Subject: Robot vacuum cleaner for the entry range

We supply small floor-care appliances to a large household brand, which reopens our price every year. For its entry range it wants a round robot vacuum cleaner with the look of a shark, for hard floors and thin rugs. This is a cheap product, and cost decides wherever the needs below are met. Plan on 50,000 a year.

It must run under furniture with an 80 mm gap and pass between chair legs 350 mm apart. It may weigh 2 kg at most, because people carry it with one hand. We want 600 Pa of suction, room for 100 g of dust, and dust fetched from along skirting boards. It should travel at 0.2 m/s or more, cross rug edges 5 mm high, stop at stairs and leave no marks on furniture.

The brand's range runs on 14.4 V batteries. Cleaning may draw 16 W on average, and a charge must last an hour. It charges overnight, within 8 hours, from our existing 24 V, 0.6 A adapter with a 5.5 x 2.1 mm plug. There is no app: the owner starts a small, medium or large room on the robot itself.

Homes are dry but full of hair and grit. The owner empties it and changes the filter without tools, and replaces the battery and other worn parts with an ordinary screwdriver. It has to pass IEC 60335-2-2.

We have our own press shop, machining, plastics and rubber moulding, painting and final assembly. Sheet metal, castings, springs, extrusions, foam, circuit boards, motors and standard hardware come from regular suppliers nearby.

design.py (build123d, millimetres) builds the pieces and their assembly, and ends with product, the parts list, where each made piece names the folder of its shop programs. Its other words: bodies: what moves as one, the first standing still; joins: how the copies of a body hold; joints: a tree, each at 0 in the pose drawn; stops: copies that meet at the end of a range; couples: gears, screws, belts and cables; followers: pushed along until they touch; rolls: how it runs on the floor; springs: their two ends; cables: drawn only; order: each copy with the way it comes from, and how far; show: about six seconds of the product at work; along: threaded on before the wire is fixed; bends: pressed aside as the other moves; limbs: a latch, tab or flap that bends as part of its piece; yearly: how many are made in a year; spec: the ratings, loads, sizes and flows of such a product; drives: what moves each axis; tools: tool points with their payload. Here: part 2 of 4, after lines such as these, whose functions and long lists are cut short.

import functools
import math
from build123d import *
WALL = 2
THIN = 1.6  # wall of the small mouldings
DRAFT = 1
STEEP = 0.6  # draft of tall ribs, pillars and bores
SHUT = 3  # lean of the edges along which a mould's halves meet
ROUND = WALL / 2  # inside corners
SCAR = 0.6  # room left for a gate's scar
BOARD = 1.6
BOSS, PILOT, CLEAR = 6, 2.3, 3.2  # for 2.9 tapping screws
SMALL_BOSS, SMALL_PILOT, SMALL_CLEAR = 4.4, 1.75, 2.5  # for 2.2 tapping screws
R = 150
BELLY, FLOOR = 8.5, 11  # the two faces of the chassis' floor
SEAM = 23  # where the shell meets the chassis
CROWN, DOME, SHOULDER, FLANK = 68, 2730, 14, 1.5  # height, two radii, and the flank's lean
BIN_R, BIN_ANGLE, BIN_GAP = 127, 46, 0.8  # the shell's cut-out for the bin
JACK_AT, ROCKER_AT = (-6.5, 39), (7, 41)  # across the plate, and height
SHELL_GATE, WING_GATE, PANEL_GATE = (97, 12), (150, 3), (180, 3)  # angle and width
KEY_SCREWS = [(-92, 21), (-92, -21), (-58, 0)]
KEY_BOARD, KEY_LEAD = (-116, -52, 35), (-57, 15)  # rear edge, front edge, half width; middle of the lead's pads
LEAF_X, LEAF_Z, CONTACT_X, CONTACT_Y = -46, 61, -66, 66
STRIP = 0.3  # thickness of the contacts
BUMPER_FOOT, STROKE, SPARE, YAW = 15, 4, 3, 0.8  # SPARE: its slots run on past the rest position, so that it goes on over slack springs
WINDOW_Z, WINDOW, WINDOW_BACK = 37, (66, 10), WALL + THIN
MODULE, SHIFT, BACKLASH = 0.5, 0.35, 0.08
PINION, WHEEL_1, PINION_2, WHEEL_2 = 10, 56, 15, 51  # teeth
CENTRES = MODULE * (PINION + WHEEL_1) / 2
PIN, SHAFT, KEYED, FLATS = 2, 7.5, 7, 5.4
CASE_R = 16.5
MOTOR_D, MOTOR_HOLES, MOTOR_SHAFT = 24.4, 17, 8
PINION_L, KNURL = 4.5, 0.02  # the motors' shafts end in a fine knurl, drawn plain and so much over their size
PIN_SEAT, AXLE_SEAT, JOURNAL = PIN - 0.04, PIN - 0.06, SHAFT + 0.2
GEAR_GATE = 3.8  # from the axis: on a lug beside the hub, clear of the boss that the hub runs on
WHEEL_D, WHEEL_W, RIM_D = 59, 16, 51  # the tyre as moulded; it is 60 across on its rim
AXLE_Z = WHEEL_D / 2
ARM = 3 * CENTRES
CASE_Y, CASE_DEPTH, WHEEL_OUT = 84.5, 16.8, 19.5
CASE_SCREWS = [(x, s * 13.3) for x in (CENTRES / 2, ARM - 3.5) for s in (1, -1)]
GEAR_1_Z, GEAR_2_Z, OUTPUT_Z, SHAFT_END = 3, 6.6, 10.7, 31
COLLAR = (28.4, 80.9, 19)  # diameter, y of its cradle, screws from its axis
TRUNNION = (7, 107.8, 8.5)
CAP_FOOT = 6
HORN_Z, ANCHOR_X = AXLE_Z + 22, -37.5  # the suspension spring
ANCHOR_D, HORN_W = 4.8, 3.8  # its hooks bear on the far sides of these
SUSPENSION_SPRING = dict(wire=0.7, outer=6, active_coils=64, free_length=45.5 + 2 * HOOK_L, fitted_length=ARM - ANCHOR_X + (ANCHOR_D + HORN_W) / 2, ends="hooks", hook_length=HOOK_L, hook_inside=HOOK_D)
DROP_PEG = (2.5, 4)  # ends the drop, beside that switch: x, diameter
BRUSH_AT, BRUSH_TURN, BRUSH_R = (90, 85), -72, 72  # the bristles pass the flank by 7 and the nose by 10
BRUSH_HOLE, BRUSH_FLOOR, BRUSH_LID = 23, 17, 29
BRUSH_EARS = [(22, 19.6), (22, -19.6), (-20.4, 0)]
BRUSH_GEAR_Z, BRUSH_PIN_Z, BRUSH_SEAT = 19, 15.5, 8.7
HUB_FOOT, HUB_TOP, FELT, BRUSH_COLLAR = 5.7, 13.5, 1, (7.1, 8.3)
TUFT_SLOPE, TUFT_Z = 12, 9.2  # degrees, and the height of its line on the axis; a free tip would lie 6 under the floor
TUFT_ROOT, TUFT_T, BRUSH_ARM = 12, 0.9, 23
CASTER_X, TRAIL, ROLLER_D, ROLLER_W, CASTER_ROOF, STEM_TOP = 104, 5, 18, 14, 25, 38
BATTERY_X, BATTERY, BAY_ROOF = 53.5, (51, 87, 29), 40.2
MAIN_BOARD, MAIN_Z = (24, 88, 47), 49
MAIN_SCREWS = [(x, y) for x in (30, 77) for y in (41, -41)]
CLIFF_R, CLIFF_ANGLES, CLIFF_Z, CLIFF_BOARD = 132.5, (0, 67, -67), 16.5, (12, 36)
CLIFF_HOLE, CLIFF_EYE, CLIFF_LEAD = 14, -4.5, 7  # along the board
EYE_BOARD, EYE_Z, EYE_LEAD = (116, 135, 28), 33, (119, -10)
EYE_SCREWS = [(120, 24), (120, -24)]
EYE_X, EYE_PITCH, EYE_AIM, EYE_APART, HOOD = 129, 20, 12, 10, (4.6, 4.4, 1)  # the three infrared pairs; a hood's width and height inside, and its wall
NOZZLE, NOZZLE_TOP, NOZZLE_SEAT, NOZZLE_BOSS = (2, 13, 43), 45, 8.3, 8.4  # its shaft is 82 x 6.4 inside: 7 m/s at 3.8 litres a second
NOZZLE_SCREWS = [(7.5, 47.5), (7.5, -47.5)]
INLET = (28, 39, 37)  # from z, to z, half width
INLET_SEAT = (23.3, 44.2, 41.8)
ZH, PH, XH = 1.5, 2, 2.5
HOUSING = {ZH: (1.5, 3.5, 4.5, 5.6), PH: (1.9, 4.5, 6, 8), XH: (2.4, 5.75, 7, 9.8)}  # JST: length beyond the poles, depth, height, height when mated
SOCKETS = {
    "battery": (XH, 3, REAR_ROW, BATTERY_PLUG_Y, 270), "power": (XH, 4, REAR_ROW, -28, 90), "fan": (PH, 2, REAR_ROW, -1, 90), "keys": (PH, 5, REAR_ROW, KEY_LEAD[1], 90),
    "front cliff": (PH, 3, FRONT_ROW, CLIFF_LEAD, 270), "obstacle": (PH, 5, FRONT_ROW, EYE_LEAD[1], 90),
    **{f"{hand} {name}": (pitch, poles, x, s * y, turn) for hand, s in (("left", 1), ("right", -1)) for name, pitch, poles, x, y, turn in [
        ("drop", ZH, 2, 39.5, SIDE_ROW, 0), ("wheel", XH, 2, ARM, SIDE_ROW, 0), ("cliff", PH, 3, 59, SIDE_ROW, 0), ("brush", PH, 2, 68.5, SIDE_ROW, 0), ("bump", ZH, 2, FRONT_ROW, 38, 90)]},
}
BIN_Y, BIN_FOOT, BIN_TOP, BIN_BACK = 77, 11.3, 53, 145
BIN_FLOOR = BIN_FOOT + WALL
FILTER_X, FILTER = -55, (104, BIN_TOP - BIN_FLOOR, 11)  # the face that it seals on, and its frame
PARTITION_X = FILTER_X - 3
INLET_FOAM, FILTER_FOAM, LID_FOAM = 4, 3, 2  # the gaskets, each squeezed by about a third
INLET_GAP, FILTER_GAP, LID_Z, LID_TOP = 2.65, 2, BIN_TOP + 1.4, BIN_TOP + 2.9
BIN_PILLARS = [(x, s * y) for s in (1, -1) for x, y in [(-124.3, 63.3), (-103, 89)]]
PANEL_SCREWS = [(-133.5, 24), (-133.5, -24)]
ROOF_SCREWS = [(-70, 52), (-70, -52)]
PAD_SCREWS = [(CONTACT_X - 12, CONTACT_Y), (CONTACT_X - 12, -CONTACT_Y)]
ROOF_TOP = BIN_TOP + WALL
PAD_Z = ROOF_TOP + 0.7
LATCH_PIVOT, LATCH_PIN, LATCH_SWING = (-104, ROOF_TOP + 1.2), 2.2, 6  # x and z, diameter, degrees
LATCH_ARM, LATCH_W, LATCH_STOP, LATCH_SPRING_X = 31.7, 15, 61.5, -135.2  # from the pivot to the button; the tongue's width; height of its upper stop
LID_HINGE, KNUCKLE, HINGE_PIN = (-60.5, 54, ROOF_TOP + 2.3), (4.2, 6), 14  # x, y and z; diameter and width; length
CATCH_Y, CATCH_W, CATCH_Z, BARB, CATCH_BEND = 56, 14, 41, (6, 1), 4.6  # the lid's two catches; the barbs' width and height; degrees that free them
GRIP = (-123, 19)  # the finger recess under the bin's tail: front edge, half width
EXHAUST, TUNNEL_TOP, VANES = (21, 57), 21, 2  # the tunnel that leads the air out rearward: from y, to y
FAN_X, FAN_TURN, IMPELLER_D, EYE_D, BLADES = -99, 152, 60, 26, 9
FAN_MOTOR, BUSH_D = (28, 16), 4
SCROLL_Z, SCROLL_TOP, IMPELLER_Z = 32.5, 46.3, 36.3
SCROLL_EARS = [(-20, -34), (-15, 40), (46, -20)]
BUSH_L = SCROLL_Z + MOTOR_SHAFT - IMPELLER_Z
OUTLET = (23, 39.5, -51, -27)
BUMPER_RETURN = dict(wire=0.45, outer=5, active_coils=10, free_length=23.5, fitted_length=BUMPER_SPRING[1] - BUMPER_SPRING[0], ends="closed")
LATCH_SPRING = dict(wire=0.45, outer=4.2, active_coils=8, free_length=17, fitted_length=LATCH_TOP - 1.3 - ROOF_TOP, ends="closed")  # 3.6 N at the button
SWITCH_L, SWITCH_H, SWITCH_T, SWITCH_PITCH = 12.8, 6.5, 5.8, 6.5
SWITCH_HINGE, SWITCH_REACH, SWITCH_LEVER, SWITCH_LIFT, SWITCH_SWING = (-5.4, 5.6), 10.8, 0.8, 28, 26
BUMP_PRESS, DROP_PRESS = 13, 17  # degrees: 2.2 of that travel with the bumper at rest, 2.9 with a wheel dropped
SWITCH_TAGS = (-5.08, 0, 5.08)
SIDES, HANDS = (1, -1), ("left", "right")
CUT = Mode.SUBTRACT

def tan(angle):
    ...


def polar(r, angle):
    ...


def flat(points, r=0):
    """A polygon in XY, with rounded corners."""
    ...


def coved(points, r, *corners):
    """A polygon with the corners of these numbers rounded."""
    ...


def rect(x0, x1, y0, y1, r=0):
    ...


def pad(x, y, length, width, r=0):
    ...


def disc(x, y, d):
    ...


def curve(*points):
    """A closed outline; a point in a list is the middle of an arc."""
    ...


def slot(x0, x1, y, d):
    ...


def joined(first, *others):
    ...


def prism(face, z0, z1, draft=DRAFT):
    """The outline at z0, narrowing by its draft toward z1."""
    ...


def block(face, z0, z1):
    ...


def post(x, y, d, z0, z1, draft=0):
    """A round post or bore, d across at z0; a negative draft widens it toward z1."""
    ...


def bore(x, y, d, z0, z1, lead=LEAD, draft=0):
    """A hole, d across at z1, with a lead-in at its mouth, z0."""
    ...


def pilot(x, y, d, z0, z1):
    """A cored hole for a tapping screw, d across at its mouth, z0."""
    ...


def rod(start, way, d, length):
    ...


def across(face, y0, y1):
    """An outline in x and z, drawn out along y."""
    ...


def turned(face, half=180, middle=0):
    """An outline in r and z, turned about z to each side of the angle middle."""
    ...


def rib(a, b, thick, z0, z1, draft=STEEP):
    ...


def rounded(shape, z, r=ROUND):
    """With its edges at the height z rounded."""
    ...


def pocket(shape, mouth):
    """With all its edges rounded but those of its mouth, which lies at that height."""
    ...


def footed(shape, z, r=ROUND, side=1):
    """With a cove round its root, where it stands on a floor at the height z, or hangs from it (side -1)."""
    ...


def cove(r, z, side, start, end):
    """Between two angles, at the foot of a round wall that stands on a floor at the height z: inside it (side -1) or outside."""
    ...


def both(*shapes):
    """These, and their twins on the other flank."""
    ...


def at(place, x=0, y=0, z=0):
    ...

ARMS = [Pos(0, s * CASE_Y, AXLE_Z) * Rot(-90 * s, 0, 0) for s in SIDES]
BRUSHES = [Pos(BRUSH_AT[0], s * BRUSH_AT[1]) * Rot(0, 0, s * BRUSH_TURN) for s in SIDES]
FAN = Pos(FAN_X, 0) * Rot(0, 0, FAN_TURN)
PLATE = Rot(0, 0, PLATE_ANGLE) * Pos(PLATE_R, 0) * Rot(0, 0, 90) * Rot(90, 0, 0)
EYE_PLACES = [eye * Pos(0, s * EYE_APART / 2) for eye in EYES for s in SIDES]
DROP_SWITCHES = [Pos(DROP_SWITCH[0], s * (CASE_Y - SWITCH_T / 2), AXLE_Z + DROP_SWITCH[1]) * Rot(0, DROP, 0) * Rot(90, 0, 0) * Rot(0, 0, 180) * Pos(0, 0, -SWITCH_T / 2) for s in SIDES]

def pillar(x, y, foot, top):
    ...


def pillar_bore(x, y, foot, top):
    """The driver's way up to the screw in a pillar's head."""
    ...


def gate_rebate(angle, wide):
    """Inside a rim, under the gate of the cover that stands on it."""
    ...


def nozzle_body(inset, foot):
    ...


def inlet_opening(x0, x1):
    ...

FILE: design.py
def make_nozzle():
    z0, z1, half = INLET_SEAT
    seat = [(INLET_GAP - (z - SEAM) * tan(STEEP), z) for z in (z0, z1)]  # leans as the bin's front does, so that the gasket is squeezed evenly
    with BuildPart() as nozzle:
        add([nozzle_body(0, FLOOR), across(flat([*seat, (INLET_GAP + 1, z1), (INLET_GAP + 1, z0)]), -half, half)])
        add([*(post(*p, BOSS, FLOOR, 20, DRAFT) for p in NOZZLE_SCREWS), *both(prism(pad(NOZZLE_SCREWS[0][0], NOZZLE[2] + 1, 1.6, 4), FLOOR, 19))])
        add([nozzle_body(1.8, FLOOR), inlet_opening(0, 6), *(pilot(*p, PILOT, FLOOR, 18.8) for p in NOZZLE_SCREWS)], mode=CUT)
    return nozzle.part


def make_nozzle_plate():
    """The mouth under the belly, flared to the front; it clamps the scraper."""
    x0, x1, half = NOZZLE
    with BuildPart() as plate:
        add(across(flat([(x0 - 6, BELLY), (x0 - 6, 7), (x0 - 4.5, 5.7), (x1 + 4, 5.7), (x1 + 7, 7.5), (x1 + 7, BELLY)]), -half - 9, half + 9) & block(rect(x0 - 6, x1 + 7, -half - 9, half + 9, 3), 0, BELLY))
        add(across(flat([(x0 + 1.2, 5), (x1 + 4, 5), (x1 - 2, 7.5), (x1 - 2, BELLY), (x0 + 1.2, BELLY)]), 2 - half, half - 2), mode=CUT)
        add([block(rect(x0 - 3.4, end, 1.9 - half, half - 1.9), BELLY - deep, BELLY) for end, deep in ((x0 + 2, 1), (x0 - 1.8, 1.7))], mode=CUT)
        add([post(*p, NOZZLE_BOSS, BELLY, FLOOR, DRAFT) for p in NOZZLE_SCREWS])
        add([post(*p, d, 0, z) for p in NOZZLE_SCREWS for d, z in ((CLEAR, FLOOR), (5.9, NOZZLE_SEAT))], mode=CUT)
    return plate.part


SCRAPER = [(-1.3, BELLY), (-1.3, BELLY - 1.7), (0.1, BELLY - 1.7), (0.1, BELLY - 1.15), (3.3, BELLY - 1.15), (3.3, 5.2), (5.4, 0.3), (6.4, 0.6), (4.5, 5.4), (4.5, BELLY)]  # x and z


def make_scraper():
    with BuildPart() as scraper:
        add(across(flat(SCRAPER), 2.2 - NOZZLE[2], NOZZLE[2] - 2.2))
    return scraper.part


def make_cap(d, reach, deep):
    """The upper half of a gearcase's bearing."""
    with BuildPart() as cap:
        add(across(disc(0, 0, d + 2 * deep), -3, 3) & prism(rect(-reach, reach, -1.3, 1.3), 0, d + deep, STEEP))
        add([post(s * reach, 0, 6.2, 0, CAP_FOOT, STEEP) for s in SIDES])
        add([rod((0, -5, 0), (0, 1, 0), d + 0.3, 10), *(post(s * reach, 0, CLEAR, 0, CAP_FOOT) for s in SIDES), *(post(s * reach, 0, 5.7, CAP_FOOT, d + deep, -DRAFT) for s in SIDES)], mode=CUT)
    return cap.part


def make_collar_cap():
    return make_cap(COLLAR[0], COLLAR[2], 4.2)


def make_trunnion_cap():
    return make_cap(TRUNNION[0], TRUNNION[2], 6.2)


# Caster

def make_caster_fork():
    cheek, axle = ROLLER_W / 2 + 0.3, ROLLER_D / 2
    with BuildPart() as fork:
        add(rounded(post(0, 0, 32, 12, 22.6, DRAFT), 22.6, ROUND + THIN))
        add(rounded(post(0, 0, 29, 12, 20.8, DRAFT), 20.8), mode=CUT)
        add(footed(post(0, 0, 8, 22, CASTER_ROOF), 22.6))
        side = curve((4, 21), (-11, 21), (-TRAIL - 3.5, axle), [(-TRAIL, axle - 3.5)], (-TRAIL + 3.3, axle - 1.1))
        blade = footed(prism(rect(-13, 6, cheek - 0.1, cheek + 2.6), 21, 4, STEEP), 20.8, side=-1)
        add(both(across(side, cheek - 2, cheek + 4) & blade & post(0, 0, 30, 0, 21)))
        add([bore(0, 0, 3.94, 20.8, CASTER_ROOF), rod((-TRAIL, -12, axle), (0, 1, 0), AXLE_SEAT, 24)], mode=CUT)
    return fork.part


def make_caster_roller():
    half, r = ROLLER_W / 2, ROLLER_D / 2
    with BuildPart() as roller:
        add(turned(curve((1.1, -half), (r - 1.8, -half), [(r, 0)], (r - 1.8, half), (1.1, half))))
        add([turned(flat([(3, s * 0.9), (r - 3.1, s * 0.9), (r - 3, s * half), (2.9, s * half)])) for s in SIDES], mode=CUT)
    return roller.part


STEM = [(0, 19.6), (3.5, 19.6), (3.5, 20.8), (2, 20.8), (2, STEM_TOP + 2.2), (1.7, STEM_TOP + 2.5), (0, STEM_TOP + 2.5)]  # r and z
CASTER_AXLE = [(0, -10.6), (1.7, -10.6), (1.7, -9.8), (PIN / 2, -9.8), (PIN / 2, 9.6), (PIN / 2 - 0.2, 9.8), (0, 9.8)]  # both are knurled under the head, where the fork grips them
STEM_GROOVE, STEM_GROOVE_D = (STEM_TOP + 0.2, STEM_TOP + 0.85), 3.2


def make_caster_axle():
    with BuildPart() as axle:
        add(turned(flat(CASTER_AXLE)))
    return axle.part


def make_caster_stem():
    with BuildPart() as stem:
        add(turned(flat(STEM)))
        add(turned(rect(STEM_GROOVE_D / 2, 3, *STEM_GROOVE)), mode=CUT)  # for a DIN 6799 clip, size 3.2
    return stem.part


# Gears. Pinions are shifted outward and wheels inward; a tooth lies on +x.

def teeth(count):
    shift = SHIFT if count < 20 else -SHIFT
    pitch = MODULE * count / 2
    base, root, tip = pitch * math.cos(math.radians(20)), pitch - MODULE * (1.25 - shift), pitch + MODULE * (1 + shift)
    thick = MODULE * (math.pi / 2 + 2 * shift * tan(20)) - BACKLASH * (count > 20)

    def half(r):
        angle = math.acos(base / max(r, base))
        return math.degrees(thick / (2 * pitch) + tan(20) - math.radians(20) - math.tan(angle) + angle)

    start, points = max(root, base), []
    for k in range(count):
        for s in (-1, 1):
            flank = [polar(r, 360 * k / count + s * half(r)) for r in (root, start, (start + tip) / 2, tip)]
            points += [*flank[:start > root], flank[1], [flank[2]], flank[3]][::-s]
    return curve(*points)


def web(count, hub, z0, z1):
    """The hollow in a wheel's face between hub and rim."""
    return turned(rect(hub / 2, MODULE * count / 2 - 2.4, z0, z1))


def meshed(wheel, pinion, angle):
    """The turn of a pinion that stands at +x of a wheel turned by angle."""
    return 180 + 180 / pinion - angle * wheel / pinion


def make_pinion():
    with BuildPart() as pinion:
        add(block(teeth(PINION), 0, PINION_L))
        add(bore(0, 0, PIN, PINION_L, 0, 0.15), mode=CUT)
    return pinion.part


def make_cluster(wheel, pinion, width, length):
    with BuildPart() as gear:
        add([block(teeth(wheel), 0, width), block(teeth(pinion), width, length)])
        add([bore(0, 0, PIN + 0.12, 0, length), web(wheel, 5.5, 0, width - 1.5) - block(slot(0, GEAR_GATE, 0, 1.6), 0, width)], mode=CUT)
    return gear.part


def make_first_gear():
    return make_cluster(WHEEL_1, PINION_2, 3, 7.4)


def make_second_gear():
    return make_cluster(WHEEL_2, PINION_2, 3.5, 8.6)


def make_brush_gear():
    return make_cluster(WHEEL_1, PINION, 3, 7.3)


def keyed(more=0):
    """A shaft's end with two flats, which carry the torque; its screw forms its own thread, and so is locked."""
    r, y = (KEYED + more) / 2, (FLATS + more) / 2
    x = math.sqrt(r * r - y * y)
    return curve((x, -y), [(r, 0)], (x, y), (-x, y), [(-r, 0)], (-x, -y))


def make_output_gear():
    top, shoulder = OUTPUT_Z + 4.5, GEAR_2_Z - 0.4
    with BuildPart() as gear:
        add([block(teeth(WHEEL_2), OUTPUT_Z, top), post(0, 0, 4.4, shoulder, 2.7), post(0, 0, 4.4, 2.7, 2.4, 45), post(0, 0, 6.1, OUTPUT_Z, shoulder, DRAFT)])
        add([post(0, 0, SHAFT, 23.5, top, -STEEP), prism(keyed(), 23.5, SHAFT_END, STEEP)])
        add([web(WHEEL_2, 6.1, OUTPUT_Z, top - 1.8), pilot(0, 0, PILOT, SHAFT_END, 15), post(0, 0, 2.2, 2, 13.5, STEEP)], mode=CUT)
    return gear.part


def make_brush_shaft():
    foot = BRUSH_GEAR_Z + 0.3
    with BuildPart() as gear:
        add([block(teeth(WHEEL_1), foot, foot + 3.5), post(0, 0, 3.6, foot + 3, BRUSH_LID + 0.4, STEEP), post(0, 0, SHAFT, HUB_TOP + 0.1, foot, -STEEP), post(0, 0, 10, BRUSH_GEAR_Z, foot)])
        add(prism(keyed(), HUB_TOP + 0.1, BRUSH_SEAT, STEEP))
        add([web(WHEEL_1, 6, foot + 1.5, foot + 3.5), pilot(0, 0, SMALL_PILOT, BRUSH_SEAT, foot + 1.5)], mode=CUT)
    return gear.part


# Wheel modules

def case_outline(less=0):
    return slot(0, ARM, 0, 2 * (CASE_R - less))


def drop_switch_holes():
    return [at(ARMS[1].inverse() * DROP_SWITCHES[1], s * SWITCH_PITCH / 2)[:2] for s in SIDES]


def make_gearcase_right():
    horn, (screw, peg) = HORN_Z - AXLE_Z, drop_switch_holes()
    with BuildPart() as case:
        add(prism(case_outline(), CASE_DEPTH, 0, STEEP))
        add([post(ARM, 0, COLLAR[0], 0, -6.5, STEEP), post(DROP_PEG[0], 0, DROP_PEG[1], 0, -3.4, STEEP)])
        hook = [(ARM - 9, 14), (ARM + 4.5, 14), (ARM + 2.4, horn - 1.4), (ARM + HORN_W / 2, horn - 0.6), (ARM + HORN_W / 2, horn + 0.6), (ARM + 3.3, horn + 1.6), (ARM + 3.3, horn + 3), (ARM - 1.6, horn + 3), (ARM - 2.2, horn - 1.4)]
        add([block(flat(hook), CASE_DEPTH - 3, CASE_DEPTH), prism(flat([(ARM + 14, -2), (ARM + 22, -2), (ARM + 22, 1), (ARM + 14, 6)]), CASE_DEPTH, CASE_DEPTH - 3.2)])
        add([prism(case_outline(1.5), CASE_DEPTH, WALL, STEEP), post(ARM, 0, MOTOR_D + 0.4, 0, -6.5, -STEEP)], mode=CUT)
        add([post(*p, SMALL_BOSS, CASE_DEPTH, 1, -STEEP) for p in CASE_SCREWS])
        add([post(0, 0, 7.4, 1, GEAR_2_Z - 0.6, DRAFT), post(CENTRES, 0, 4, 1, GEAR_2_Z - 0.2, STEEP), post(2 * CENTRES, 0, 5, 1, GEAR_1_Z - 0.2), post(*screw, 3.8, 1, 5.6, DRAFT), post(*peg, 1.9, 0, -3)])
        add([bore(0, 0, 4.6, GEAR_2_Z - 0.6, WALL), *(bore(k * CENTRES, 0, PIN_SEAT, z - 0.2, 1, 0.2) for k, z in ((1, GEAR_2_Z), (2, GEAR_1_Z)))], mode=CUT)
        add([post(*screw, 1.35, 0, 4.6), *(pilot(*p, SMALL_PILOT, CASE_DEPTH, 3) for p in CASE_SCREWS)], mode=CUT)
        add([post(ARM, 0, 6.5, 0, WALL), *(post(ARM, s * MOTOR_HOLES / 2, CLEAR, 0, WALL) for s in SIDES)], mode=CUT)
    return case.part


def make_gearcase_left():
    with BuildPart() as case:
        add(make_gearcase_right())
        mirror(about=Plane.XZ, mode=Mode.REPLACE)
    return case.part


def make_gearcase_cover():
    top, pads = CASE_DEPTH + THIN, OUTPUT_Z + 4.7
    with BuildPart() as cover:
        add(block(case_outline(1.65), CASE_DEPTH - 1.3, CASE_DEPTH))  # the lap that keeps dust out
        add([block(case_outline(2.65), CASE_DEPTH - 2, CASE_DEPTH), *(post(*p, SMALL_BOSS + 0.6, 0, CASE_DEPTH) for p in CASE_SCREWS)], mode=CUT)
        add(block(case_outline(), CASE_DEPTH, top))
        add([post(0, 0, 11, CASE_DEPTH, pads), post(0, 0, 11, top, 23.2, DRAFT), post(CENTRES, 0, 5, CASE_DEPTH, pads), post(2 * CENTRES, 0, 5, CASE_DEPTH, GEAR_1_Z + 7.6, DRAFT)])
        add([post(ARM, 0, TRUNNION[0] + 2.4, top, TRUNNION[1] - CASE_Y - 1.55, DRAFT), post(ARM, 0, TRUNNION[0], top, TRUNNION[1] - CASE_Y + 2.6, STEEP)])
        add([post(ARM, 0, 7.8, CASE_DEPTH, 11.8, DRAFT), *(rib(a, b, 1.6, CASE_DEPTH, 12.2) for a, b in (((2 * CENTRES, 0), (ARM + 14.2, 0)), ((ARM, -14.2), (ARM, 14.2))))])  # ribs behind the trunnion
        add([bore(0, 0, JOURNAL, pads, 23.2, draft=STEEP), *(bore(k * CENTRES, 0, PIN + 0.04, z, 17.2) for k, z in ((1, pads), (2, GEAR_1_Z + 7.6)))], mode=CUT)
        add([post(ARM, 0, 4.4, 11.8, 24.4, STEEP), *(post(*p, SMALL_CLEAR, 0, top) for p in CASE_SCREWS)], mode=CUT)
    return cover.part


def rim_line(less=0):
    """The hub's rim in r and z, with the ridge that keeps the tyre on."""
    r, half = RIM_D / 2 - less, WHEEL_W / 2
    return [(r - 0.1, -half), (r, -1.2), (r + 0.6, -0.6), (r + 0.6, 0.6), (r, 1.2), (r - 0.1, half)]


def make_hub():
    r, half, seat = RIM_D / 2, WHEEL_W / 2, SHAFT_END - WHEEL_OUT - WHEEL_W / 2
    disc_z = half - 1.8
    with BuildPart() as hub:
        add(rounded(turned(flat([*rim_line(), (3.3, half), (3.25, seat + THIN), (0, seat + THIN), (0, -4), (5.4, -4), (5.55, disc_z), (r - 2, disc_z), (r - 1.7, -half)])), disc_z))
        spoke = footed(prism(rect(3, r + 2, -0.65, 0.65), half - 1, 0, STEEP), disc_z, 0.65, -1) & turned(rect(5, r - 1.2, 0, half), 30)
        add([Rot(0, 0, 60 * k) * spoke for k in range(6)])
        add([prism(keyed(0.1), -4, seat, STEEP), post(0, 0, CLEAR, 0, half)], mode=CUT)
        add(prism(keyed(0.1), -4, seat + SCAR, STEEP) & block(pad(0, 0, SHAFT, 2.2), seat, half), mode=CUT)  # for the scar on the axle's end, either way round
    return hub.part


def make_tyre():
    """Moulded 2 % under the rim, and stretched on."""
    r, half, lugs = WHEEL_D / 2, WHEEL_W / 2, 24
    with BuildPart() as tyre:
        add(turned(flat([*rim_line(0.6), (r - 0.8, half), (r, half - 1.2), (r, 1.2 - half), (r - 0.8, -half)])))
        add([Rot(0, 0, 360 / lugs * (k + (s + 1) / 4)) * block(rect(r - 1.5, r + 1, -1.4, 1.4), s * 0.8, s * half) for k in range(lugs) for s in SIDES], mode=CUT)
    return tyre.part


# Side brushes

def brush_case_outline(less=0):
    return joined(*(disc(k * CENTRES, 0, 2 * (r - less)) for k, r in enumerate((CASE_R, CASE_R, 13.6))))


def brush_case_flange():
    return joined(brush_case_outline(), *(Pos(x, y) * Rot(0, 0, math.degrees(math.atan2(-y, CENTRES - x))) * slot(0, 5, 0, 7) for x, y in BRUSH_EARS))


def make_brush_case():
    floor = BRUSH_FLOOR + 1.5
    with BuildPart() as case:
        add([prism(brush_case_outline(0.2), BRUSH_LID - WALL, BRUSH_FLOOR, STEEP), prism(brush_case_flange(), BRUSH_LID - WALL, BRUSH_LID), post(0, 0, 11, BRUSH_FLOOR, HUB_TOP + FELT, DRAFT)])
        add(prism(brush_case_outline(1.5), BRUSH_LID, floor, STEEP), mode=CUT)
        add([post(0, 0, 11, floor, BRUSH_GEAR_Z - 0.05), post(CENTRES, 0, 4, floor, BRUSH_GEAR_Z - 0.1), post(CENTRES, 0, 5, BRUSH_FLOOR, BRUSH_PIN_Z - 1)])
        add([bore(0, 0, JOURNAL, BRUSH_GEAR_Z - 0.05, HUB_TOP + FELT, draft=STEEP), bore(CENTRES, 0, PIN_SEAT, BRUSH_GEAR_Z - 0.1, BRUSH_PIN_Z, 0.2), *(post(*p, CLEAR, 0, BRUSH_LID) for p in BRUSH_EARS)], mode=CUT)
    return case.part


def make_brush_lid():
    top = BRUSH_LID + 1.8
    with BuildPart() as lid:
        add(block(brush_case_outline(1.65), BRUSH_LID - 1.3, BRUSH_LID))
        add(block(brush_case_outline(2.65), BRUSH_LID - 2, BRUSH_LID), mode=CUT)
        add([block(brush_case_flange(), BRUSH_LID, top), post(0, 0, 6.4, BRUSH_LID, 26.6), post(CENTRES, 0, 5, BRUSH_LID, 26.5)])
        add(post(0, 0, 2.5, BRUSH_LID, top), mode=CUT)  # room for the gate's scar on the journal's end, which bears on the ring round it
        add([bore(0, 0, 3.65, 26.6, BRUSH_LID + 0.7), bore(CENTRES, 0, PIN + 0.04, 26.5, BRUSH_LID + 0.7), *(post(*p, CLEAR, 0, top) for p in BRUSH_EARS)], mode=CUT)
        add([post(2 * CENTRES, 0, 6.5, 0, top), *(post(2 * CENTRES, s * MOTOR_HOLES / 2, 2.2, 0, top) for s in SIDES)], mode=CUT)
    return lid.part


TUFTS = [Rot(0, 0, 120 * k) * Pos(0, 0, TUFT_Z) * Rot(0, TUFT_SLOPE, 0) for k in range(3)]


def tuft_outline():
    neck = BRUSH_ARM + 3
    return joined(rect(TUFT_ROOT, neck + 1, -1.25, 1.25), *(flat([(neck, k * 0.5 - 0.25), (BRUSH_R, k * 2 - 0.5), (BRUSH_R, k * 2 + 0.5), (neck, k * 0.5 + 0.25)]) for k in range(-2, 3)))


def straight_tuft():
    return block(tuft_outline(), -TUFT_T / 2, TUFT_T / 2)


def make_tuft():
    """Nylon bristles, bound at the root and fanned at the tips. They are straight when free, and the floor bends them flat; drawn as five blades"""
    drop = at(TUFTS[0], BRUSH_ARM, 0, -TUFT_T / 2)[2]
    side = bent([BRUSH_ARM, BRUSH_R], [TUFT_SLOPE], drop / (1 - math.cos(math.radians(TUFT_SLOPE))) - TUFT_T, TUFT_T)
    with BuildPart() as tuft:
        add(Pos(0, 0, -TUFT_T / 2) * across(side, -6, 6))
        add(block(tuft_outline(), -2, 12), mode=Mode.INTERSECT)
    return tuft.part


def brush_hub():
    """With a notched collar that keys the soft arms."""
    collar = post(0, 0, 14.4, *BRUSH_COLLAR).cut(*(Rot(0, 0, 120 * k) * block(rect(4, 9, -2, 2), 0, HUB_TOP) for k in range(3)))
    return turned(flat([(0, HUB_FOOT), (5, HUB_FOOT), (5.5, HUB_FOOT + 0.5), (5.5, BRUSH_COLLAR[1]), (5.4, HUB_TOP), (0, HUB_TOP)])) + collar


def brush_spider():
    ring = turned(flat([(0, 6.2), (9.2, 6.2), (10, 6.8), (10, 8.6), (9, 9.4), (0, 9.4)]))
    return ring.fuse(*(t * block(rect(8.6, BRUSH_ARM, -2.3, 2.3, 1), -1.3, 1.3) for t in TUFTS))


def make_brush():
    with BuildPart() as brush:
        add(brush_hub())
        add([prism(keyed(0.1), HUB_TOP, BRUSH_SEAT, STEEP), post(0, 0, SMALL_CLEAR, 0, HUB_TOP), post(0, 0, 5, 0, BRUSH_SEAT - 1.2)], mode=CUT)
    return brush.part


def make_brush_arms():
    """Soft, so that they fold over a rug's edge or a cord; moulded over the hub and the tufts."""
    with BuildPart() as arms:
        add(brush_spider())
        add([brush_hub(), *(t * straight_tuft() for t in TUFTS)], mode=CUT)
    return arms.part


def make_felt_ring():
    with BuildPart() as ring:
        add(post(0, 0, 13.6, 0, FELT) - post(0, 0, SHAFT - 0.25, 0, FELT))
    return ring.part


# Bin and fan; of these only the tray's rear edge shows

def bin_box(inset):
    """The plan of the dust and fan chambers."""
    y, r = BIN_Y - inset, BIN_BACK - inset
    x = -math.sqrt(r * r - y * y)
    face = curve((-inset, -y), (-inset, y), (x, y), [(-r, 0)], (x, -y))
    return face.fillet_2d(4 - inset, face.vertices())


def bin_skirt(inset):
    """The lower part of the bin's face, out to the wings."""
    outer, inner, end = R - inset, BIN_R + BIN_GAP + inset, 180.4 - BIN_ANGLE + inset * 0.42
    return curve(polar(inner, end), polar(outer, end), [(-outer, 0)], polar(outer, -end), polar(inner, -end), [(-inner, 0)])


def outlet(more):
    x0, x1, y0, y1 = OUTLET
    return rect(x0 - more, x1 + more, y0 - more, y1 + more, 1 + more)


def tunnel(more):
    """The plan of the exhaust, from under the scroll's outlet to the tail; the chassis' floor closes it from below."""
    (x0, x1, y0, y1), m = OUTLET, more + ROUND + 0.5
    right, left = EXHAUST[0] - more, EXHAUST[1] + more
    mouth = [at(FAN, *p)[:2] for p in ((x0 - m, y1), (x0 - m, y0 - m), (x1 + m, y0 - m))]
    return flat([(-R - 9, right), (-113 + more, right), *mouth, (-116 - more, left), (-R - 9, left)], 1.5 + more)


def make_bin_tray():
    root, width = BIN_FLOOR - 1, FILTER[0] / 2
    vanes = [EXHAUST[0] + (k + 1) * (EXHAUST[1] - EXHAUST[0]) / (VANES + 1) for k in range(VANES)]
    barb = flat([(-1, CATCH_Z), (BARB[1], CATCH_Z), (BARB[1], CATCH_Z + 0.6), (-1, CATCH_Z + 4.6)])
    ears = [at(FAN, *p)[:2] for p in SCROLL_EARS]
    box, roof = prism(bin_box(0), SEAM, BIN_FOOT, STEEP), TUNNEL_TOP + 1.8
    hump = lambda plan: footed(rounded(prism(plan, root, roof, STEEP), roof, ROUND + 1.8), BIN_FLOOR)
    with BuildPart() as tray:
        add(prism(bin_skirt(0), SEAM, BIN_FOOT, 3))
        add([box, prism(bin_box(0), SEAM, BIN_TOP, STEEP)])
        add(pocket(prism(bin_skirt(WALL), SEAM, BIN_FLOOR, 3) - box, SEAM), mode=CUT)
        # the two chambers, and the filter's seat and grooves on the partition between them
        partition = prism(rect(PARTITION_X, FILTER_X + 0.1, -R, R), root, BIN_TOP + 1, STEEP)
        room = prism(bin_box(1.85), BIN_TOP, BIN_FLOOR, STEEP).cut(partition, *(pillar(*p, root, BIN_TOP) for p in BIN_PILLARS[::2]))
        add([pocket(chamber, BIN_TOP) for chamber in room.solids()], mode=CUT)
        seat = rounded(block(rect(FILTER_X - 1, FILTER_X + 3, -width - 1, width + 1), BIN_FLOOR, BIN_FLOOR + 2) - partition, BIN_FLOOR, ROUND / 2)  # a tighter corner under the gasket
        add([seat, prism(rect(PARTITION_X - 1, FILTER_X + 1, 3 - width, width - 3), BIN_TOP, BIN_FLOOR + 3)], mode=CUT)
        x, y = FILTER_X + FILTER_GAP + FILTER[2] + 0.42, width + 0.15
        lead_in = across(flat([(x - 0.5, BIN_TOP - 9), (x + 1.7, BIN_TOP - 4), (x - 0.5, BIN_TOP - 4)]), 0, y + 0.1)
        back, face = FILTER_X - 1, FILTER_X + 0.08
        guide = [(back, y - 2), (face, y - 2), (face, y), (x, y), (x, width - 2.5), (x + 2.6, width - 2.5), (x + 2.6, y + 2), (face, y + 2), (face, y + 4), (back, y + 4)]
        add(both(prism(coved(guide, ROUND / 2, 2, 3, 7), root, BIN_TOP - 5, STEEP) - lead_in))  # the draft widens these coves upward
        # barbs for the lid's catches; finger recess, exhaust tunnel and chimney, posts and pillars
        add(both(across(barb, CATCH_Y - BARB[0] / 2, CATCH_Y + BARB[0] / 2)))
        add(hump(tunnel(1.9)) & post(0, 0, 2 * R - WALL, SEAM, BIN_FOOT, 3))
        add(hump(rect(-R, GRIP[0] + 1.9, -GRIP[1] - 1.9, EXHAUST[0] + 8, 3.2)) & post(0, 0, 2 * BIN_BACK - WALL, 0, SEAM))
        add([cove(BIN_BACK - 1.85 - (BIN_TOP - roof) * tan(STEEP), roof, -1, 157.5, 187), cove(BIN_BACK, roof, 1, 157.7, 171)])
        posts = [*(post(*p, BOSS, SCROLL_TOP - WALL, root, -STEEP) for p in ears), *(post(*p, BOSS, BIN_TOP, root, -STEEP) for p in ROOF_SCREWS), *(pillar(*p, root, BIN_TOP) for p in BIN_PILLARS[1::2])]
        add([FAN * prism(outlet(1.9), root, SCROLL_Z, STEEP), *(footed(p, BIN_FLOOR) for p in posts)])
        recess = prism(rect(-R, GRIP[0], -GRIP[1], GRIP[1]), BIN_FOOT, TUNNEL_TOP) & post(0, 0, 2 * (BIN_BACK - WALL), BIN_FOOT, SEAM, DRAFT)
        add([rounded(prism(tunnel(0), BIN_FOOT, TUNNEL_TOP), TUNNEL_TOP), pocket(recess, BIN_FOOT)], mode=CUT)
        add([prism(rect(-R, -134 + (v - vanes[0]) / 2, v - 0.8, v + 0.8), TUNNEL_TOP + 0.5, BIN_FOOT) & post(0, 0, 2 * R - 1, SEAM, BIN_FOOT, 3) for v in vanes])
        add([FAN * prism(outlet(0.2), SCROLL_Z, TUNNEL_TOP, STEEP), inlet_opening(-4, 1), *both(gate_rebate(*WING_GATE)), gate_rebate(*PANEL_GATE)], mode=CUT)
        add([*(pillar_bore(*p, BIN_FOOT, BIN_TOP + WALL - THIN) for p in BIN_PILLARS), *(post(*p, CLEAR, BIN_TOP - 3, BIN_TOP) for p in BIN_PILLARS)], mode=CUT)
        add([pilot(*p, PILOT, z, z - 11) for z, points in ((SCROLL_TOP - WALL, ears), (BIN_TOP, ROOF_SCREWS)) for p in points], mode=CUT)
        add([post(*p, 3.5, z - 12.5, BIN_FOOT, -STEEP) for z, points in ((SCROLL_TOP - WALL, ears), (BIN_TOP, ROOF_SCREWS)) for p in points], mode=CUT)
    return tray.part


def hinge_bores(d):
    x, y, z = LID_HINGE
    return both(rod((x, y - HINGE_PIN / 2, z), (0, 1, 0), d, R))

def make_bin_roof():
    front, width, inner = FILTER_X - 2, FILTER[0] / 2, BIN_R + BIN_GAP
    (hx, hy, hz), (px, pz), r = LID_HINGE, LATCH_PIVOT, KNUCKLE[0] / 2 + 0.2
    wings = curve(polar(inner, 181 - BIN_ANGLE), polar(BIN_BACK - 0.3, 181 - BIN_ANGLE), [(0.3 - BIN_BACK, 0)], polar(BIN_BACK - 0.3, 179 + BIN_ANGLE), polar(inner, 179 + BIN_ANGLE), [(-110, 0)])
    lug = curve((hx - r - 0.3, ROOF_TOP), (hx + r + 0.3, ROOF_TOP), (hx + r, hz), [(hx, hz + r)], (hx - r, hz))
    with BuildPart() as roof:
        add(block(joined(rect(-115, front, 0.3 - BIN_Y, BIN_Y - 0.3), wings), BIN_TOP, ROOF_TOP))
        add(block(rect(PARTITION_X + 0.2, FILTER_X - 0.3, 3.2 - width, width - 3.2), BIN_TOP - 2.4, BIN_TOP))  # closes the partition over the filter
        add([*both(block(rect(CONTACT_X - 18, CONTACT_X + 7, CONTACT_Y - 4.5, CONTACT_Y + 4.5, 1), ROOF_TOP, PAD_Z)), *(post(*p, SMALL_BOSS + 0.4, BIN_TOP, PAD_Z - 8, DRAFT) for p in PAD_SCREWS)])
        # the lid's hinge lugs, and the latch's spring peg and cradles
        add(both(*(across(lug, hy - 9, hy + 9) & prism(pad(hx, hy + s * (KNUCKLE[1] / 2 + 1.75), 9, 3), ROOF_TOP, CROWN) for s in SIDES)))
        add([post(LATCH_SPRING_X, 0, 3, ROOF_TOP, ROOF_TOP + 3), *both(block(pad(px - LATCH_PIN / 2 - 1.1, LATCH_W / 2 + 1.5, 2, 2.5), ROOF_TOP, pz + 1.2))])
        add(block(pad(px + LATCH_PIN / 2 + 1.1, 0, 2, LATCH_W + 5.5), ROOF_TOP, pz + 1.2))  # takes the pull on the bin over the latch's whole width
        add([*(post(*p, CLEAR, BIN_TOP, ROOF_TOP) for p in BIN_PILLARS + ROOF_SCREWS + PANEL_SCREWS), *(pilot(*p, SMALL_PILOT, PAD_Z, PAD_Z - 6.9) for p in PAD_SCREWS), *hinge_bores(PIN_SEAT)], mode=CUT)
        add(both(block(pad(CONTACT_X - 19.3, CONTACT_Y, 1, CONTACT_W + 0.3), BIN_TOP, PAD_Z)), mode=CUT)
    return roof.part


LID = (FILTER_X - 1.8, 1.6, BIN_Y + 1.4)  # rear edge, front edge, half width
CATCH = [(0.1, LID_Z), (0.25, CATCH_Z - 1.5), (2.2, CATCH_Z - 5.5), (3.3, CATCH_Z - 5), (1.4, CATCH_Z - 1.2), (LID[1], LID_Z)]  # x and z; its foot flares as a lead-in and for the thumb


def make_bin_lid():
    (x0, x1, half), (hx, hy, hz), r = LID, LID_HINGE, KNUCKLE[0] / 2
    knuckle = curve((hx, hz - r), (x0 + 4, hz - r), (x0 + 4, LID_TOP), (hx + 1.5, hz + r), (hx, hz + r), [(hx - r, hz)])
    with BuildPart() as lid:
        add(block(rect(x0, x1, -half, half, 4), LID_Z, LID_TOP))
        ribs = [prism(pad(-5.5, 0, 1.3, 2 * BIN_Y - 14), LID_Z, LID_Z - 7), *both(prism(pad(-26, BIN_Y - 3.8, 32, 1.2), LID_Z, LID_Z - 4.5))]
        add([footed(stiffener, LID_Z, 0.7, -1) for stiffener in ribs])
        add(both(across(knuckle, hy - KNUCKLE[1] / 2, hy + KNUCKLE[1] / 2), across(flat(CATCH), CATCH_Y - CATCH_W / 2, CATCH_Y + CATCH_W / 2)))
        add([*hinge_bores(PIN + 0.2), *both(block(pad(0, CATCH_Y, 8, BARB[0] + 0.8), CATCH_Z - 0.05, CATCH_Z + 5))], mode=CUT)
    return lid.part


def lid_gasket_outline():
    """A narrow frame that lies on the walls only; soft polyurethane foam, 20 kPa at its squeeze of 30 %."""
    (x0, _, half), web = LID, 3.1
    return rect(x0, 0, -half + 0.7, half - 0.7, 4) - rect(x0 + web, -web, 0.7 + web - half, half - 0.7 - web, 1.5)


def make_lid_gasket():
    with BuildPart() as gasket:
        add(block(lid_gasket_outline().faces()[0], 0, LID_FOAM))
    return gasket.part


INLET_SEAL = (2 * INLET[2] + 8.4, INLET[1] - INLET[0] + 8.4, 4.2)  # length, height, web


def make_gasket(length, height, edge, r, thick):
    with BuildPart() as gasket:
        with BuildSketch():
            RectangleRounded(length, height, r)
            RectangleRounded(length - 2 * edge, height - 2 * edge, 2, mode=CUT)
        extrude(amount=thick)
    return gasket.part


def make_inlet_gasket():
    return make_gasket(*INLET_SEAL, 6, INLET_FOAM)


def make_filter_gasket():
    return make_gasket(*FILTER[:2], 3.2, 1, FILTER_FOAM)


FLAP = (2 * INLET[2] + 4, INLET[1] - INLET[0] + 10, 0.5)


def make_flap():
    """Hangs inside the inlet; the air lifts it."""
    with BuildPart() as flap:
        with BuildSketch():
            RectangleRounded(*FLAP[:2], 2)
        extrude(amount=FLAP[2])
    return flap.part


def make_filter_frame():
    length, height, deep = FILTER
    with BuildPart() as frame:
        add(prism(pad(0, 0, length, height, 1), 0, deep, STEEP))
        add(prism(pad(0, 0, length - 3.2, height - 3.2), 0, deep - 1.4, STEEP), mode=CUT)
        with BuildSketch(Plane.XY.offset(deep)):
            with GridLocations(length / 4 - 1.6, 0, 4, 1):
                RectangleRounded(length / 4 - 3.6, height - 7, 1)
        extrude(amount=-2, mode=CUT)
        # a pull tab, which lands on the roof if the filter is back to front, and two ears, which land on the grooves if it is upside down
        add(prism(pad(0, height / 2 - 2.2, 24, 1.8), deep - 1, deep + 10))
        add([prism(pad(s * (length / 2 + 0.75), height / 2 - 2.6, 3.5, 2), 0, deep - 1, STEEP) for s in SIDES])
        # wedges that take up the grooves' draft, so that the gasket is squeezed evenly
        low, high = 1 - height / 2, height / 2 - 1
        wedge = flat([(low, deep - 1), (high, deep - 1), (high, deep + 0.32 + (high - low) * tan(2 * STEEP)), (low, deep + 0.32)])
        add([Solid.extrude(Plane.YZ.offset(s * (length / 2 - 1.2) - 0.6) * wedge, (1.2, 0, 0)) for s in SIDES])
    return frame.part


def make_filter():
    """Pleated H10 paper, through which the air passes; drawn as a solid zigzag"""
    length, height, deep, pleats = FILTER[0] - 3.5, FILTER[1] - 3.5, FILTER[2] - 2.6, 36
    fold = [(length * (k / (2 * pleats) - 0.5), 0.2 + (k % 2) * (deep - 1.2)) for k in range(2 * pleats + 1)]
    with BuildPart() as paper:
        add(across(flat([*fold, *[(x, z + 1.2) for x, z in fold[::-1]]]), -height / 2, height / 2))
    return paper.part


def make_mesh():
    with BuildPart() as mesh:
        with BuildSketch():
            RectangleRounded(FILTER[0] - 3.8, FILTER[1] - 3.8, 1)
        extrude(amount=0.5)
    return mesh.part


def volute(more):
    """Four tangent quarter circles, each wider than the last, and the straight outlet."""
    step, r = 2.4, IMPELLER_D / 2 + 1.8 + more
    centres = [Vector(x, y) * step / 2 for x, y in ((-1, -1), (-1, 1), (1, 1), (1, -1))]
    point = lambda k, angle: tuple(centres[k] + Vector(polar(r + k * step, -angle)))[:2]
    side, end = OUTLET[0] - 0.6 - more, OUTLET[2] - 0.6 - more
    tongue = math.degrees(math.acos((side + step / 2) / r))
    arcs = [p for k in range(4) for p in ([point(k, 90 * k + 70)], point(k, 90 * k + 90))]
    return curve((side, end), (arcs[-1][0], end), *arcs[::-1], point(0, tongue))


def scroll_flange():
    return joined(volute(THIN + 0.5), *(Pos(x, y) * Rot(0, 0, 180 if x > 0 else math.degrees(math.atan2(-y, -x))) * slot(0, 5, 0, 7) for x, y in SCROLL_EARS))


FAN_SCREWS = [polar(9.5, 120 * k) for k in range(3)]


def make_scroll():
    floor = SCROLL_Z + 1.8
    with BuildPart() as scroll:
        add([prism(volute(THIN), SCROLL_TOP - WALL, SCROLL_Z, STEEP), block(scroll_flange(), SCROLL_TOP - WALL, SCROLL_TOP)])
        add([rounded(prism(volute(0), SCROLL_TOP, floor, STEEP), floor, THIN / 2), block(outlet(0), SCROLL_Z, floor + 1)], mode=CUT)
        add([post(0, 0, 8.1, SCROLL_Z, floor), *(post(*p, 2.2, SCROLL_Z, floor) for p in FAN_SCREWS), *(post(*p, CLEAR, 0, SCROLL_TOP) for p in SCROLL_EARS)], mode=CUT)
    return scroll.part


def make_scroll_lid():
    top = SCROLL_TOP + 1.5
    with BuildPart() as lid:
        add(block(volute(-0.15), SCROLL_TOP - 1.2, SCROLL_TOP))
        add(block(volute(-1.15), SCROLL_TOP - 2, SCROLL_TOP), mode=CUT)
        add(block(scroll_flange(), SCROLL_TOP, top))
        add([turned(flat([(0, SCROLL_TOP), (EYE_D / 2 - 0.5, SCROLL_TOP), (EYE_D / 2 - 0.5, top - 0.8), (EYE_D / 2 + 0.5, top), (0, top)])), *(post(*p, CLEAR, 0, top) for p in SCROLL_EARS)], mode=CUT)
    return lid.part


SHROUD = [(EYE_D / 2, 8.2), (IMPELLER_D / 2, 5.2)]  # its underside in r and z
SHROUD_PEGS = [polar(22, 120 * k + 19) for k in range(3)]


def make_impeller():
    """Backward-curved blades for a clockwise turn, seen from above."""
    (r0, z0), (r1, z1) = SHROUD
    spine = Edge.make_three_point_arc(polar(r0 + 1, 0), SHROUD_PEGS[0], polar(r1 - 1, 39))
    flank = lambda u, s: tuple(spine @ u + (spine % u).cross(Vector(0, 0, s * 0.85)))[:2]
    blade = curve(flank(0, 1), [flank(0.5, 1)], flank(1, 1), flank(1, -1), [flank(0.5, -1)], flank(0, -1))
    with BuildPart() as impeller:
        add([Rot(0, 0, 360 * k / BLADES) * prism(blade, 1, z0) for k in range(BLADES)])
        add(turned(flat([(0, 0), (r1, 0), (r1, z1), (r0, z0), (0, z0)])), mode=Mode.INTERSECT)
        add(turned(flat([(0, 0), (r1, 0), (r1, 1.3), (8, 1.3), (4.2, 2.8), (4, 4.8), (2.4, 5.8), (0, 5.8)])))
        add(post(0, 0, BUSH_D, 0, BUSH_L), mode=CUT)
        add([post(*p, 1.2, 5, 7.7) for p in SHROUD_PEGS])
    return impeller.part


def make_impeller_bush():
    """Knurled, and moulded in; the motor's shaft is pressed in until it stops on the hub."""
    with BuildPart() as bush:
        add(post(0, 0, BUSH_D, 0, BUSH_L))
        add(bore(0, 0, PIN, BUSH_L, 0, 0.15), mode=CUT)
    return bush.part


def make_shroud():
    (r0, z0), (r1, z1) = SHROUD
    with BuildPart() as shroud:
        add(turned(flat([(r0, z0), (r1, z1), (r1, z1 + 1.2), (r0, z0 + 1.2)])))
        add([post(*p, 1.35, 0, 10) for p in SHROUD_PEGS], mode=CUT)
    return shroud.part


# Contacts between shell and bin; x runs rearward from the screw

def bent(legs, bends, radius, thick=STRIP):
    """A strip's section in x and z, from the lengths of its legs and its bends (+ is up)."""
    place, lower, upper = Location(), [(0, 0)], [(0, thick)]
    for length, angle in zip(legs, [*bends, 0]):
        place = place * Pos(length, 0)
        lower.append(at(place)[:2]), upper.append(at(place, 0, thick)[:2])
        centre = Pos(0, radius + thick if angle > 0 else -radius)
        for part in (0.5, 1)[:2 * bool(angle)]:
            turn = place * centre * Rot(0, 0, angle * part) * centre.inverse()
            for side, z in ((lower, 0), (upper, thick)):
                point = tuple((turn * Pos(0, z)).position)[:2]
                side.append([point] if part < 1 else point)
        place = turn if angle else place
    return curve(*lower, *upper[::-1])


CONTACT_W, CONTACT_BEND = 6, 1
LEAF = dict(start=-12, legs=[16, 17.5, 5.5], bends=[-16, 56], holes=[(0, SMALL_CLEAR), (-5, 2), (-9.5, 1.4)])
PAD = dict(start=-16, legs=[22.3, 6.8], bends=[-90], holes=[(0, SMALL_CLEAR)])


def make_contact_leaf():
    with BuildPart() as leaf:
        add(Pos(LEAF["start"], 0) * across(bent(LEAF["legs"], LEAF["bends"], CONTACT_BEND), -CONTACT_W / 2, CONTACT_W / 2))
        add([post(x, 0, d, -1, 1) for x, d in LEAF["holes"]], mode=CUT)
    return leaf.part


def make_contact_pad():
    with BuildPart() as contact:
        add(Pos(PAD["start"], 0) * across(bent(PAD["legs"], PAD["bends"], CONTACT_BEND), -CONTACT_W / 2, CONTACT_W / 2))
        add([post(x, 0, d, -1, 1) for x, d in PAD["holes"]], mode=CUT)
    return contact.part


# Boards, bare

def make_board(outline, holes, d):
    with BuildPart() as board:
        add(block(outline, 0, BOARD))
        add([post(*p, d, 0, BOARD) for p in holes], mode=CUT)
    return board.part


def make_main_board():
    x0, x1, half = MAIN_BOARD
    return make_board(rect(x0, x1, -half, half, 3), MAIN_SCREWS, CLEAR)


def make_key_board():
    x0, x1, half = KEY_BOARD
    return make_board(rect(x0, x1, -half, half, 3), KEY_SCREWS, SMALL_CLEAR)


def make_obstacle_board():
    x0, x1, half = EYE_BOARD
    return make_board(rect(x0, x1, -half, half, 3), EYE_SCREWS, SMALL_CLEAR)


def make_cliff_board():
    """With two holes for the sensor's clips."""
    return make_board(pad(0, 0, *CLIFF_BOARD, 3), [p for s in SIDES for p in ((0, s * CLIFF_HOLE), (s * 1.9, CLIFF_EYE))], SMALL_CLEAR)


def hood_reach():
    """The hood ends short of the pressed bumper's window."""
    foot = EYE_Z + BOARD
    return post(-STROKE - 0.6, 0, 2 * (R - WINDOW_BACK - 0.4), foot, foot + HOOD[1] + HOOD[2], SHUT)


def hood_tunnels():
    (wide, high, wall), foot = HOOD, EYE_Z + BOARD
    return [p * rounded(prism(rect(wall - 2.9, 20, -wide / 2, wide / 2), foot, foot + high), foot + high, 0.6 * wall) for p in EYE_PLACES]


def make_sensor_hood():
    """Black; a tunnel for each infrared emitter and receiver, out to the bumper's blinds, which run in between them"""
    (wide, high, wall), foot = HOOD, EYE_Z + BOARD
    top = foot + high + wall
    with BuildPart() as hood:
        add([p * rounded(prism(rect(-3, 16, -wide / 2 - wall - 0.1, wide / 2 + wall + 0.1), foot, top), top, 1.6 * wall) for p in EYE_PLACES])
        add(prism(pad(EYE_X + 2, 0, 1.4, 2 * EYE_PITCH + 8), foot, top - 0.4))
        add([block(slot(x, x + 6.5, y, 5.4), foot, foot + wall + 0.2) for x, y in EYE_SCREWS])
        add(hood_reach(), mode=Mode.INTERSECT)
        add([*hood_tunnels(), *(post(*p, SMALL_CLEAR, foot, top) for p in EYE_SCREWS)], mode=CUT)
    return hood.part


# Bought parts and springs

def make_screw(d, length, tapping=True):
    """Pan head with a cross recess."""
    head, high = (0.95 * d, 0.83 * d) if tapping else {2: (2, 1.6), 3: (2.8, 2.4)}[d]
    tip = [(0.1 * d, -length), (d / 2, 0.8 * d - length)] if tapping else [(0.38 * d, -length), (d / 2, 0.12 * d - length)]
    with BuildPart() as screw:
        add(turned(flat([(0, -length), *tip, (d / 2, 0), (head, 0), (head, 0.55 * high), (0.62 * head, high), (0, high)])))
        add([block(pad(0, 0, *size), 0.45 * high, high) for size in ((d, 0.22 * d), (0.22 * d, d))], mode=CUT)
    return screw.part


def make_ring(outer, inner, high):
    with BuildPart() as ring:
        with BuildSketch():
            Circle(outer / 2)
            Circle(inner / 2, mode=CUT)
        extrude(amount=high)
    return ring.part


def make_coil(spring):
    return make_ring(spring["outer"], spring["outer"] - 2 * spring["wire"], spring["fitted_length"])


def make_suspension_spring():
    return make_coil(SUSPENSION_SPRING)


def make_bumper_spring():
    return make_coil(BUMPER_RETURN)


def make_latch_spring():
    return make_coil(LATCH_SPRING)


def make_pin(length):
    with BuildPart() as pin:
        add(post(0, 0, PIN, 0, length))
        chamfer(pin.edges().filter_by(GeomType.CIRCLE), 0.2)
    return pin.part


def make_clip():
    with BuildPart() as clip:
        add(make_ring(7, 3.2, 0.6))
        add(block(rect(0, 4, -1.35, 1.35), 0, 0.6), mode=CUT)
    return clip.part


def make_motor(d, length, holes, thread, boss=6.4, tags=8):
    """A motor's can; the shaft points to +z and the solder tags stand at the back."""
    with BuildPart() as motor:
        add(post(0, 0, d, 0, 2.5 - length))
        fillet(motor.edges().group_by(Axis.Z)[-1], 0.9)
        add([post(0, 0, d - 1, 2.5 - length, -length), post(0, 0, boss, 0, 1.6)])
        if tags:
            add([post(0, 0, 6, -length, -length - 1.2), *(block(pad(s * tags, 0, 0.4, 2.4), -length, -length - 2.5) for s in SIDES)])
        add([post(0, 0, PIN + 0.04, -6, 2), *(post(*p, thread, -3.6, 0) for p in holes)], mode=CUT)
    return motor.part


def make_motor_shaft():
    with BuildPart() as shaft:
        add([post(0, 0, PIN, -5.9, 2.3), post(0, 0, PIN + KNURL, 2.3, MOTOR_SHAFT)])
        chamfer(shaft.edges().group_by(Axis.Z)[-1], 0.2)
    return shaft.part


def make_battery():
    """Two layers of six AA cells in a shrunk sleeve."""
    length, width, high = BATTERY
    with BuildPart() as pack:
        with BuildSketch(Plane.YZ):
            RectangleRounded(width, high, high / 4 - 0.1)
        extrude(amount=length / 2, both=True)
        fillet(pack.faces().filter_by(Axis.X).edges(), 1)
    return pack.part


def make_switch():
    top = SWITCH_H - 1.5
    with BuildPart() as case:
        add(block(rect(-SWITCH_L / 2, SWITCH_L / 2, -1.5, top), 0, SWITCH_T))
        chamfer(case.edges().filter_by(Axis.Z), 0.4)
        add(block(pad(0, top - SWITCH_H / 2, SWITCH_L, SWITCH_H), 4.6, 4.75) - block(pad(0, top - SWITCH_H / 2, SWITCH_L - 0.4, SWITCH_H - 0.4), 4, 5), mode=CUT)
        add([*(post(s * SWITCH_PITCH / 2, 0, 2, 0, SWITCH_T) for s in SIDES), post(*SWITCH_HINGE, 1.9, 1.2, 4.6)], mode=CUT)
    return case.part


def make_switch_lever():
    hinge = Pos(*SWITCH_HINGE) * Rot(0, 0, SWITCH_LIFT)
    with BuildPart() as lever:
        add([hinge * post(0, 0, 1.8, 1.3, 4.5), hinge * block(rect(0, SWITCH_REACH, -SWITCH_LEVER / 2, SWITCH_LEVER / 2), 1.3, 4.5)])
    return lever.part


def make_switch_tags():
    with BuildPart() as tags:
        add([block(pad(x, -3.25, 0.5, 3.5), SWITCH_T / 2 - 0.6, SWITCH_T / 2 + 0.6) for x in SWITCH_TAGS])
    return tags.part


def plug_outline(pitch, poles, tight=0):
    """The plug's body, with the rib that keys it."""
    more, deep, _, _ = HOUSING[pitch]
    return joined(pad(0, 0, poles * pitch + more - 1.2 + tight, deep - 1.2 + tight), pad(0, deep / 4, (poles - 1) * pitch, deep / 2))


def make_socket(pitch, poles):
    more, deep, high, _ = HOUSING[pitch]
    with BuildPart() as socket:
        add(block(pad(0, 0, poles * pitch + more, deep), 0, high))
        add(block(plug_outline(pitch, poles), 1.2, high), mode=CUT)
    return socket.part


def make_plug(pitch, poles):
    more, deep, high, top = HOUSING[pitch]
    collar = min(high + 1, top - 0.8)
    with BuildPart() as plug:
        add([block(plug_outline(pitch, poles, 0.04), 1.2, collar), block(pad(0, 0, poles * pitch + more - 0.1, deep - 0.6), collar, top)])
        with BuildSketch(Plane.XY.offset(top)):
            with GridLocations(pitch, 0, poles, 1):
                Rectangle(pitch - 0.5, 1.8)
        extrude(amount=-0.6, mode=CUT)
    return plug.part


def make_tact_switch():
    with BuildPart() as body:
        add([block(pad(0, 0, 6, 6), 0, 3.5), *(block(pad(0, s * 2.25, 9, 0.7), 0, 0.3) for s in SIDES)])
        add(post(0, 0, 3.6, 2.2, 3.5), mode=CUT)
    return body.part


def make_tact_button():
    with BuildPart() as button:
        add(post(0, 0, 3.5, 2.7, 4.3))
        chamfer(button.edges().group_by(Axis.Z)[-1], 0.15)
    return button.part


ROCKER_TAGS, ROCKER_PIVOT, ROCKER_TILT = (0, 5), 0.75, 11


def make_rocker_housing():
    with BuildPart() as housing:
        add([block(pad(0, 0, 15, 10.5, 1), 0, 1.5), block(pad(0, 0, 13.2, 8.2), -10.5, 0), *(block(pad(x, 0, 0.8, 2.8), -16.5, -10.5) for x in ROCKER_TAGS)])
        add([across(flat([(s * 6.55, -1.2), (s * 7.3, -2.6), (s * 6.55, -6.8)]), -1.9, 1.9) for s in SIDES])
        add([block(pad(0, 0, 11.2, 6.8), -4, 2), rod((0, -3.85, ROCKER_PIVOT), (0, 1, 0), 1.3, 7.7)], mode=CUT)
    return housing.part


def make_rocker():
    r, top = 5.45, 1.05
    side = disc(0, 0, 2 * r) & flat([(0, top), (r, top + r * tan(ROCKER_TILT)), (r, -2), (-r, -2), (-r, top + r * tan(ROCKER_TILT))])
    with BuildPart() as rocker:
        with Locations(Location((0, 0, ROCKER_PIVOT), (0, -ROCKER_TILT, 0))):
            add([across(side.faces()[0], -3.25, 3.25), rod((0, -3.8, 0), (0, 1, 0), 1.2, 7.6)])
    return rocker.part


def make_jack():
    """Panel socket for a 5.5 x 2.1 plug."""
    with BuildPart() as jack:
        add([post(0, 0, 10, 0, 2), post(0, 0, 8, 0, -8), post(0, 0, 6.5, -8, -13)])
        add(turned(rect(1, 2.9, -7.5, 2)), mode=CUT)
    return jack.part


def make_jack_nut():
    with BuildPart() as nut:
        with BuildSketch():
            RegularPolygon(6.5, 6, major_radius=False)
            Circle(4, mode=CUT)
        extrude(amount=4)
    return nut.part


# Assembly

def down(points, z, frame=Location()):
    """Screws driven from above."""
    return [frame * Pos(x, y, z) for x, y in points]


def up(points, z, frame=Location()):
    """Screws driven from below."""
    return [frame * Pos(x, y, z) * Rot(180, 0, 0) for x, y in points]


def twins(x, y):
    return [(x, y), (x, -y)]


def socket_place(name):
    *_, x, y, turn = SOCKETS[name]
    if name == "battery":  # side entry, its mouth forward
        return Pos(x + 2.2, y, MAIN_Z - HOUSING[XH][1] / 2) * Rot(0, 90, 0) * Rot(0, 0, turn)
    return Pos(x, y, MAIN_Z + BOARD) * Rot(0, 0, turn)


def sockets(pitch, poles):
    return [socket_place(name) for name, socket in SOCKETS.items() if socket[:2] == (pitch, poles)]


ALONG_X, ALONG_Y = Rot(0, 90, 0), Rot(-90, 0, 0)
FACING_X = Rot(0, 0, 90) * Rot(90, 0, 0)  # x across the robot, y up, z forward
MOTOR_SCREWS = twins(0, MOTOR_HOLES / 2)
WHEEL_MOTORS = [a * Pos(ARM, 0) for a in ARMS]
BRUSH_MOTORS = [b * Pos(2 * CENTRES, 0, BRUSH_LID + 1.8) * Rot(180, 0, 0) for b in BRUSHES]
WHEELS = [a * Pos(0, 0, WHEEL_OUT + WHEEL_W / 2) for a in ARMS]
SECOND_TURN = meshed(WHEEL_2, PINION_2, 0)
FIRST_TURN = meshed(WHEEL_2, PINION_2, SECOND_TURN)
MOTOR_TURN = meshed(WHEEL_1, PINION, FIRST_TURN)
BRUSH_GEAR_TURN = meshed(WHEEL_1, PINION, 0)
BRUSH_MOTOR_TURN = meshed(WHEEL_1, PINION, BRUSH_GEAR_TURN)
CASTER = Pos(CASTER_X, 0)
ROLLER = CASTER * Pos(-TRAIL, 0, ROLLER_D / 2) * ALONG_Y
JACK = PLATE * Pos(*JACK_AT)
ROCKER = PLATE * Pos(*ROCKER_AT) * Rot(0, 0, 90)
FILTER_PLACE = Pos(FILTER_X + 0.1 + FILTER_GAP, 0, BIN_FLOOR) * Rot(0, -STEEP, 0) * Pos(0, 0, FILTER[1] / 2) * FACING_X
INLET_Z = (INLET[0] + INLET[1]) / 2
INLET_PLACE = Pos(-(INLET_Z - SEAM) * tan(STEEP), 0, INLET_Z) * Rot(0, -STEEP, 0) * FACING_X
FLAP_PLACE = Pos(-1.85 - (BIN_TOP - INLET_Z - 3) * tan(STEEP), 0, INLET_Z + 3) * Rot(0, STEEP, 0) * FACING_X * Pos(0, 0, -FLAP[2])
LEAVES = [Pos(x, y, LEAF_Z - STRIP) * Rot(0, 0, 180) for x, y in twins(LEAF_X, CONTACT_Y)]
PADS = [Pos(x, y, PAD_Z) * Rot(0, 0, 180) for x, y in PAD_SCREWS]
PRESSED = Pos(*SWITCH_HINGE) * Rot(0, 0, -BUMP_PRESS) * Pos(*SWITCH_HINGE).inverse()
CAPS = [[Pos(ARM, s * y, AXLE_Z) for s in SIDES] for _, y, _ in (COLLAR, TRUNNION)]

if __name__ == "__main__":
    long_screw, small_screw = make_screw(2.9, 9.5), make_screw(2.2, 6.5)
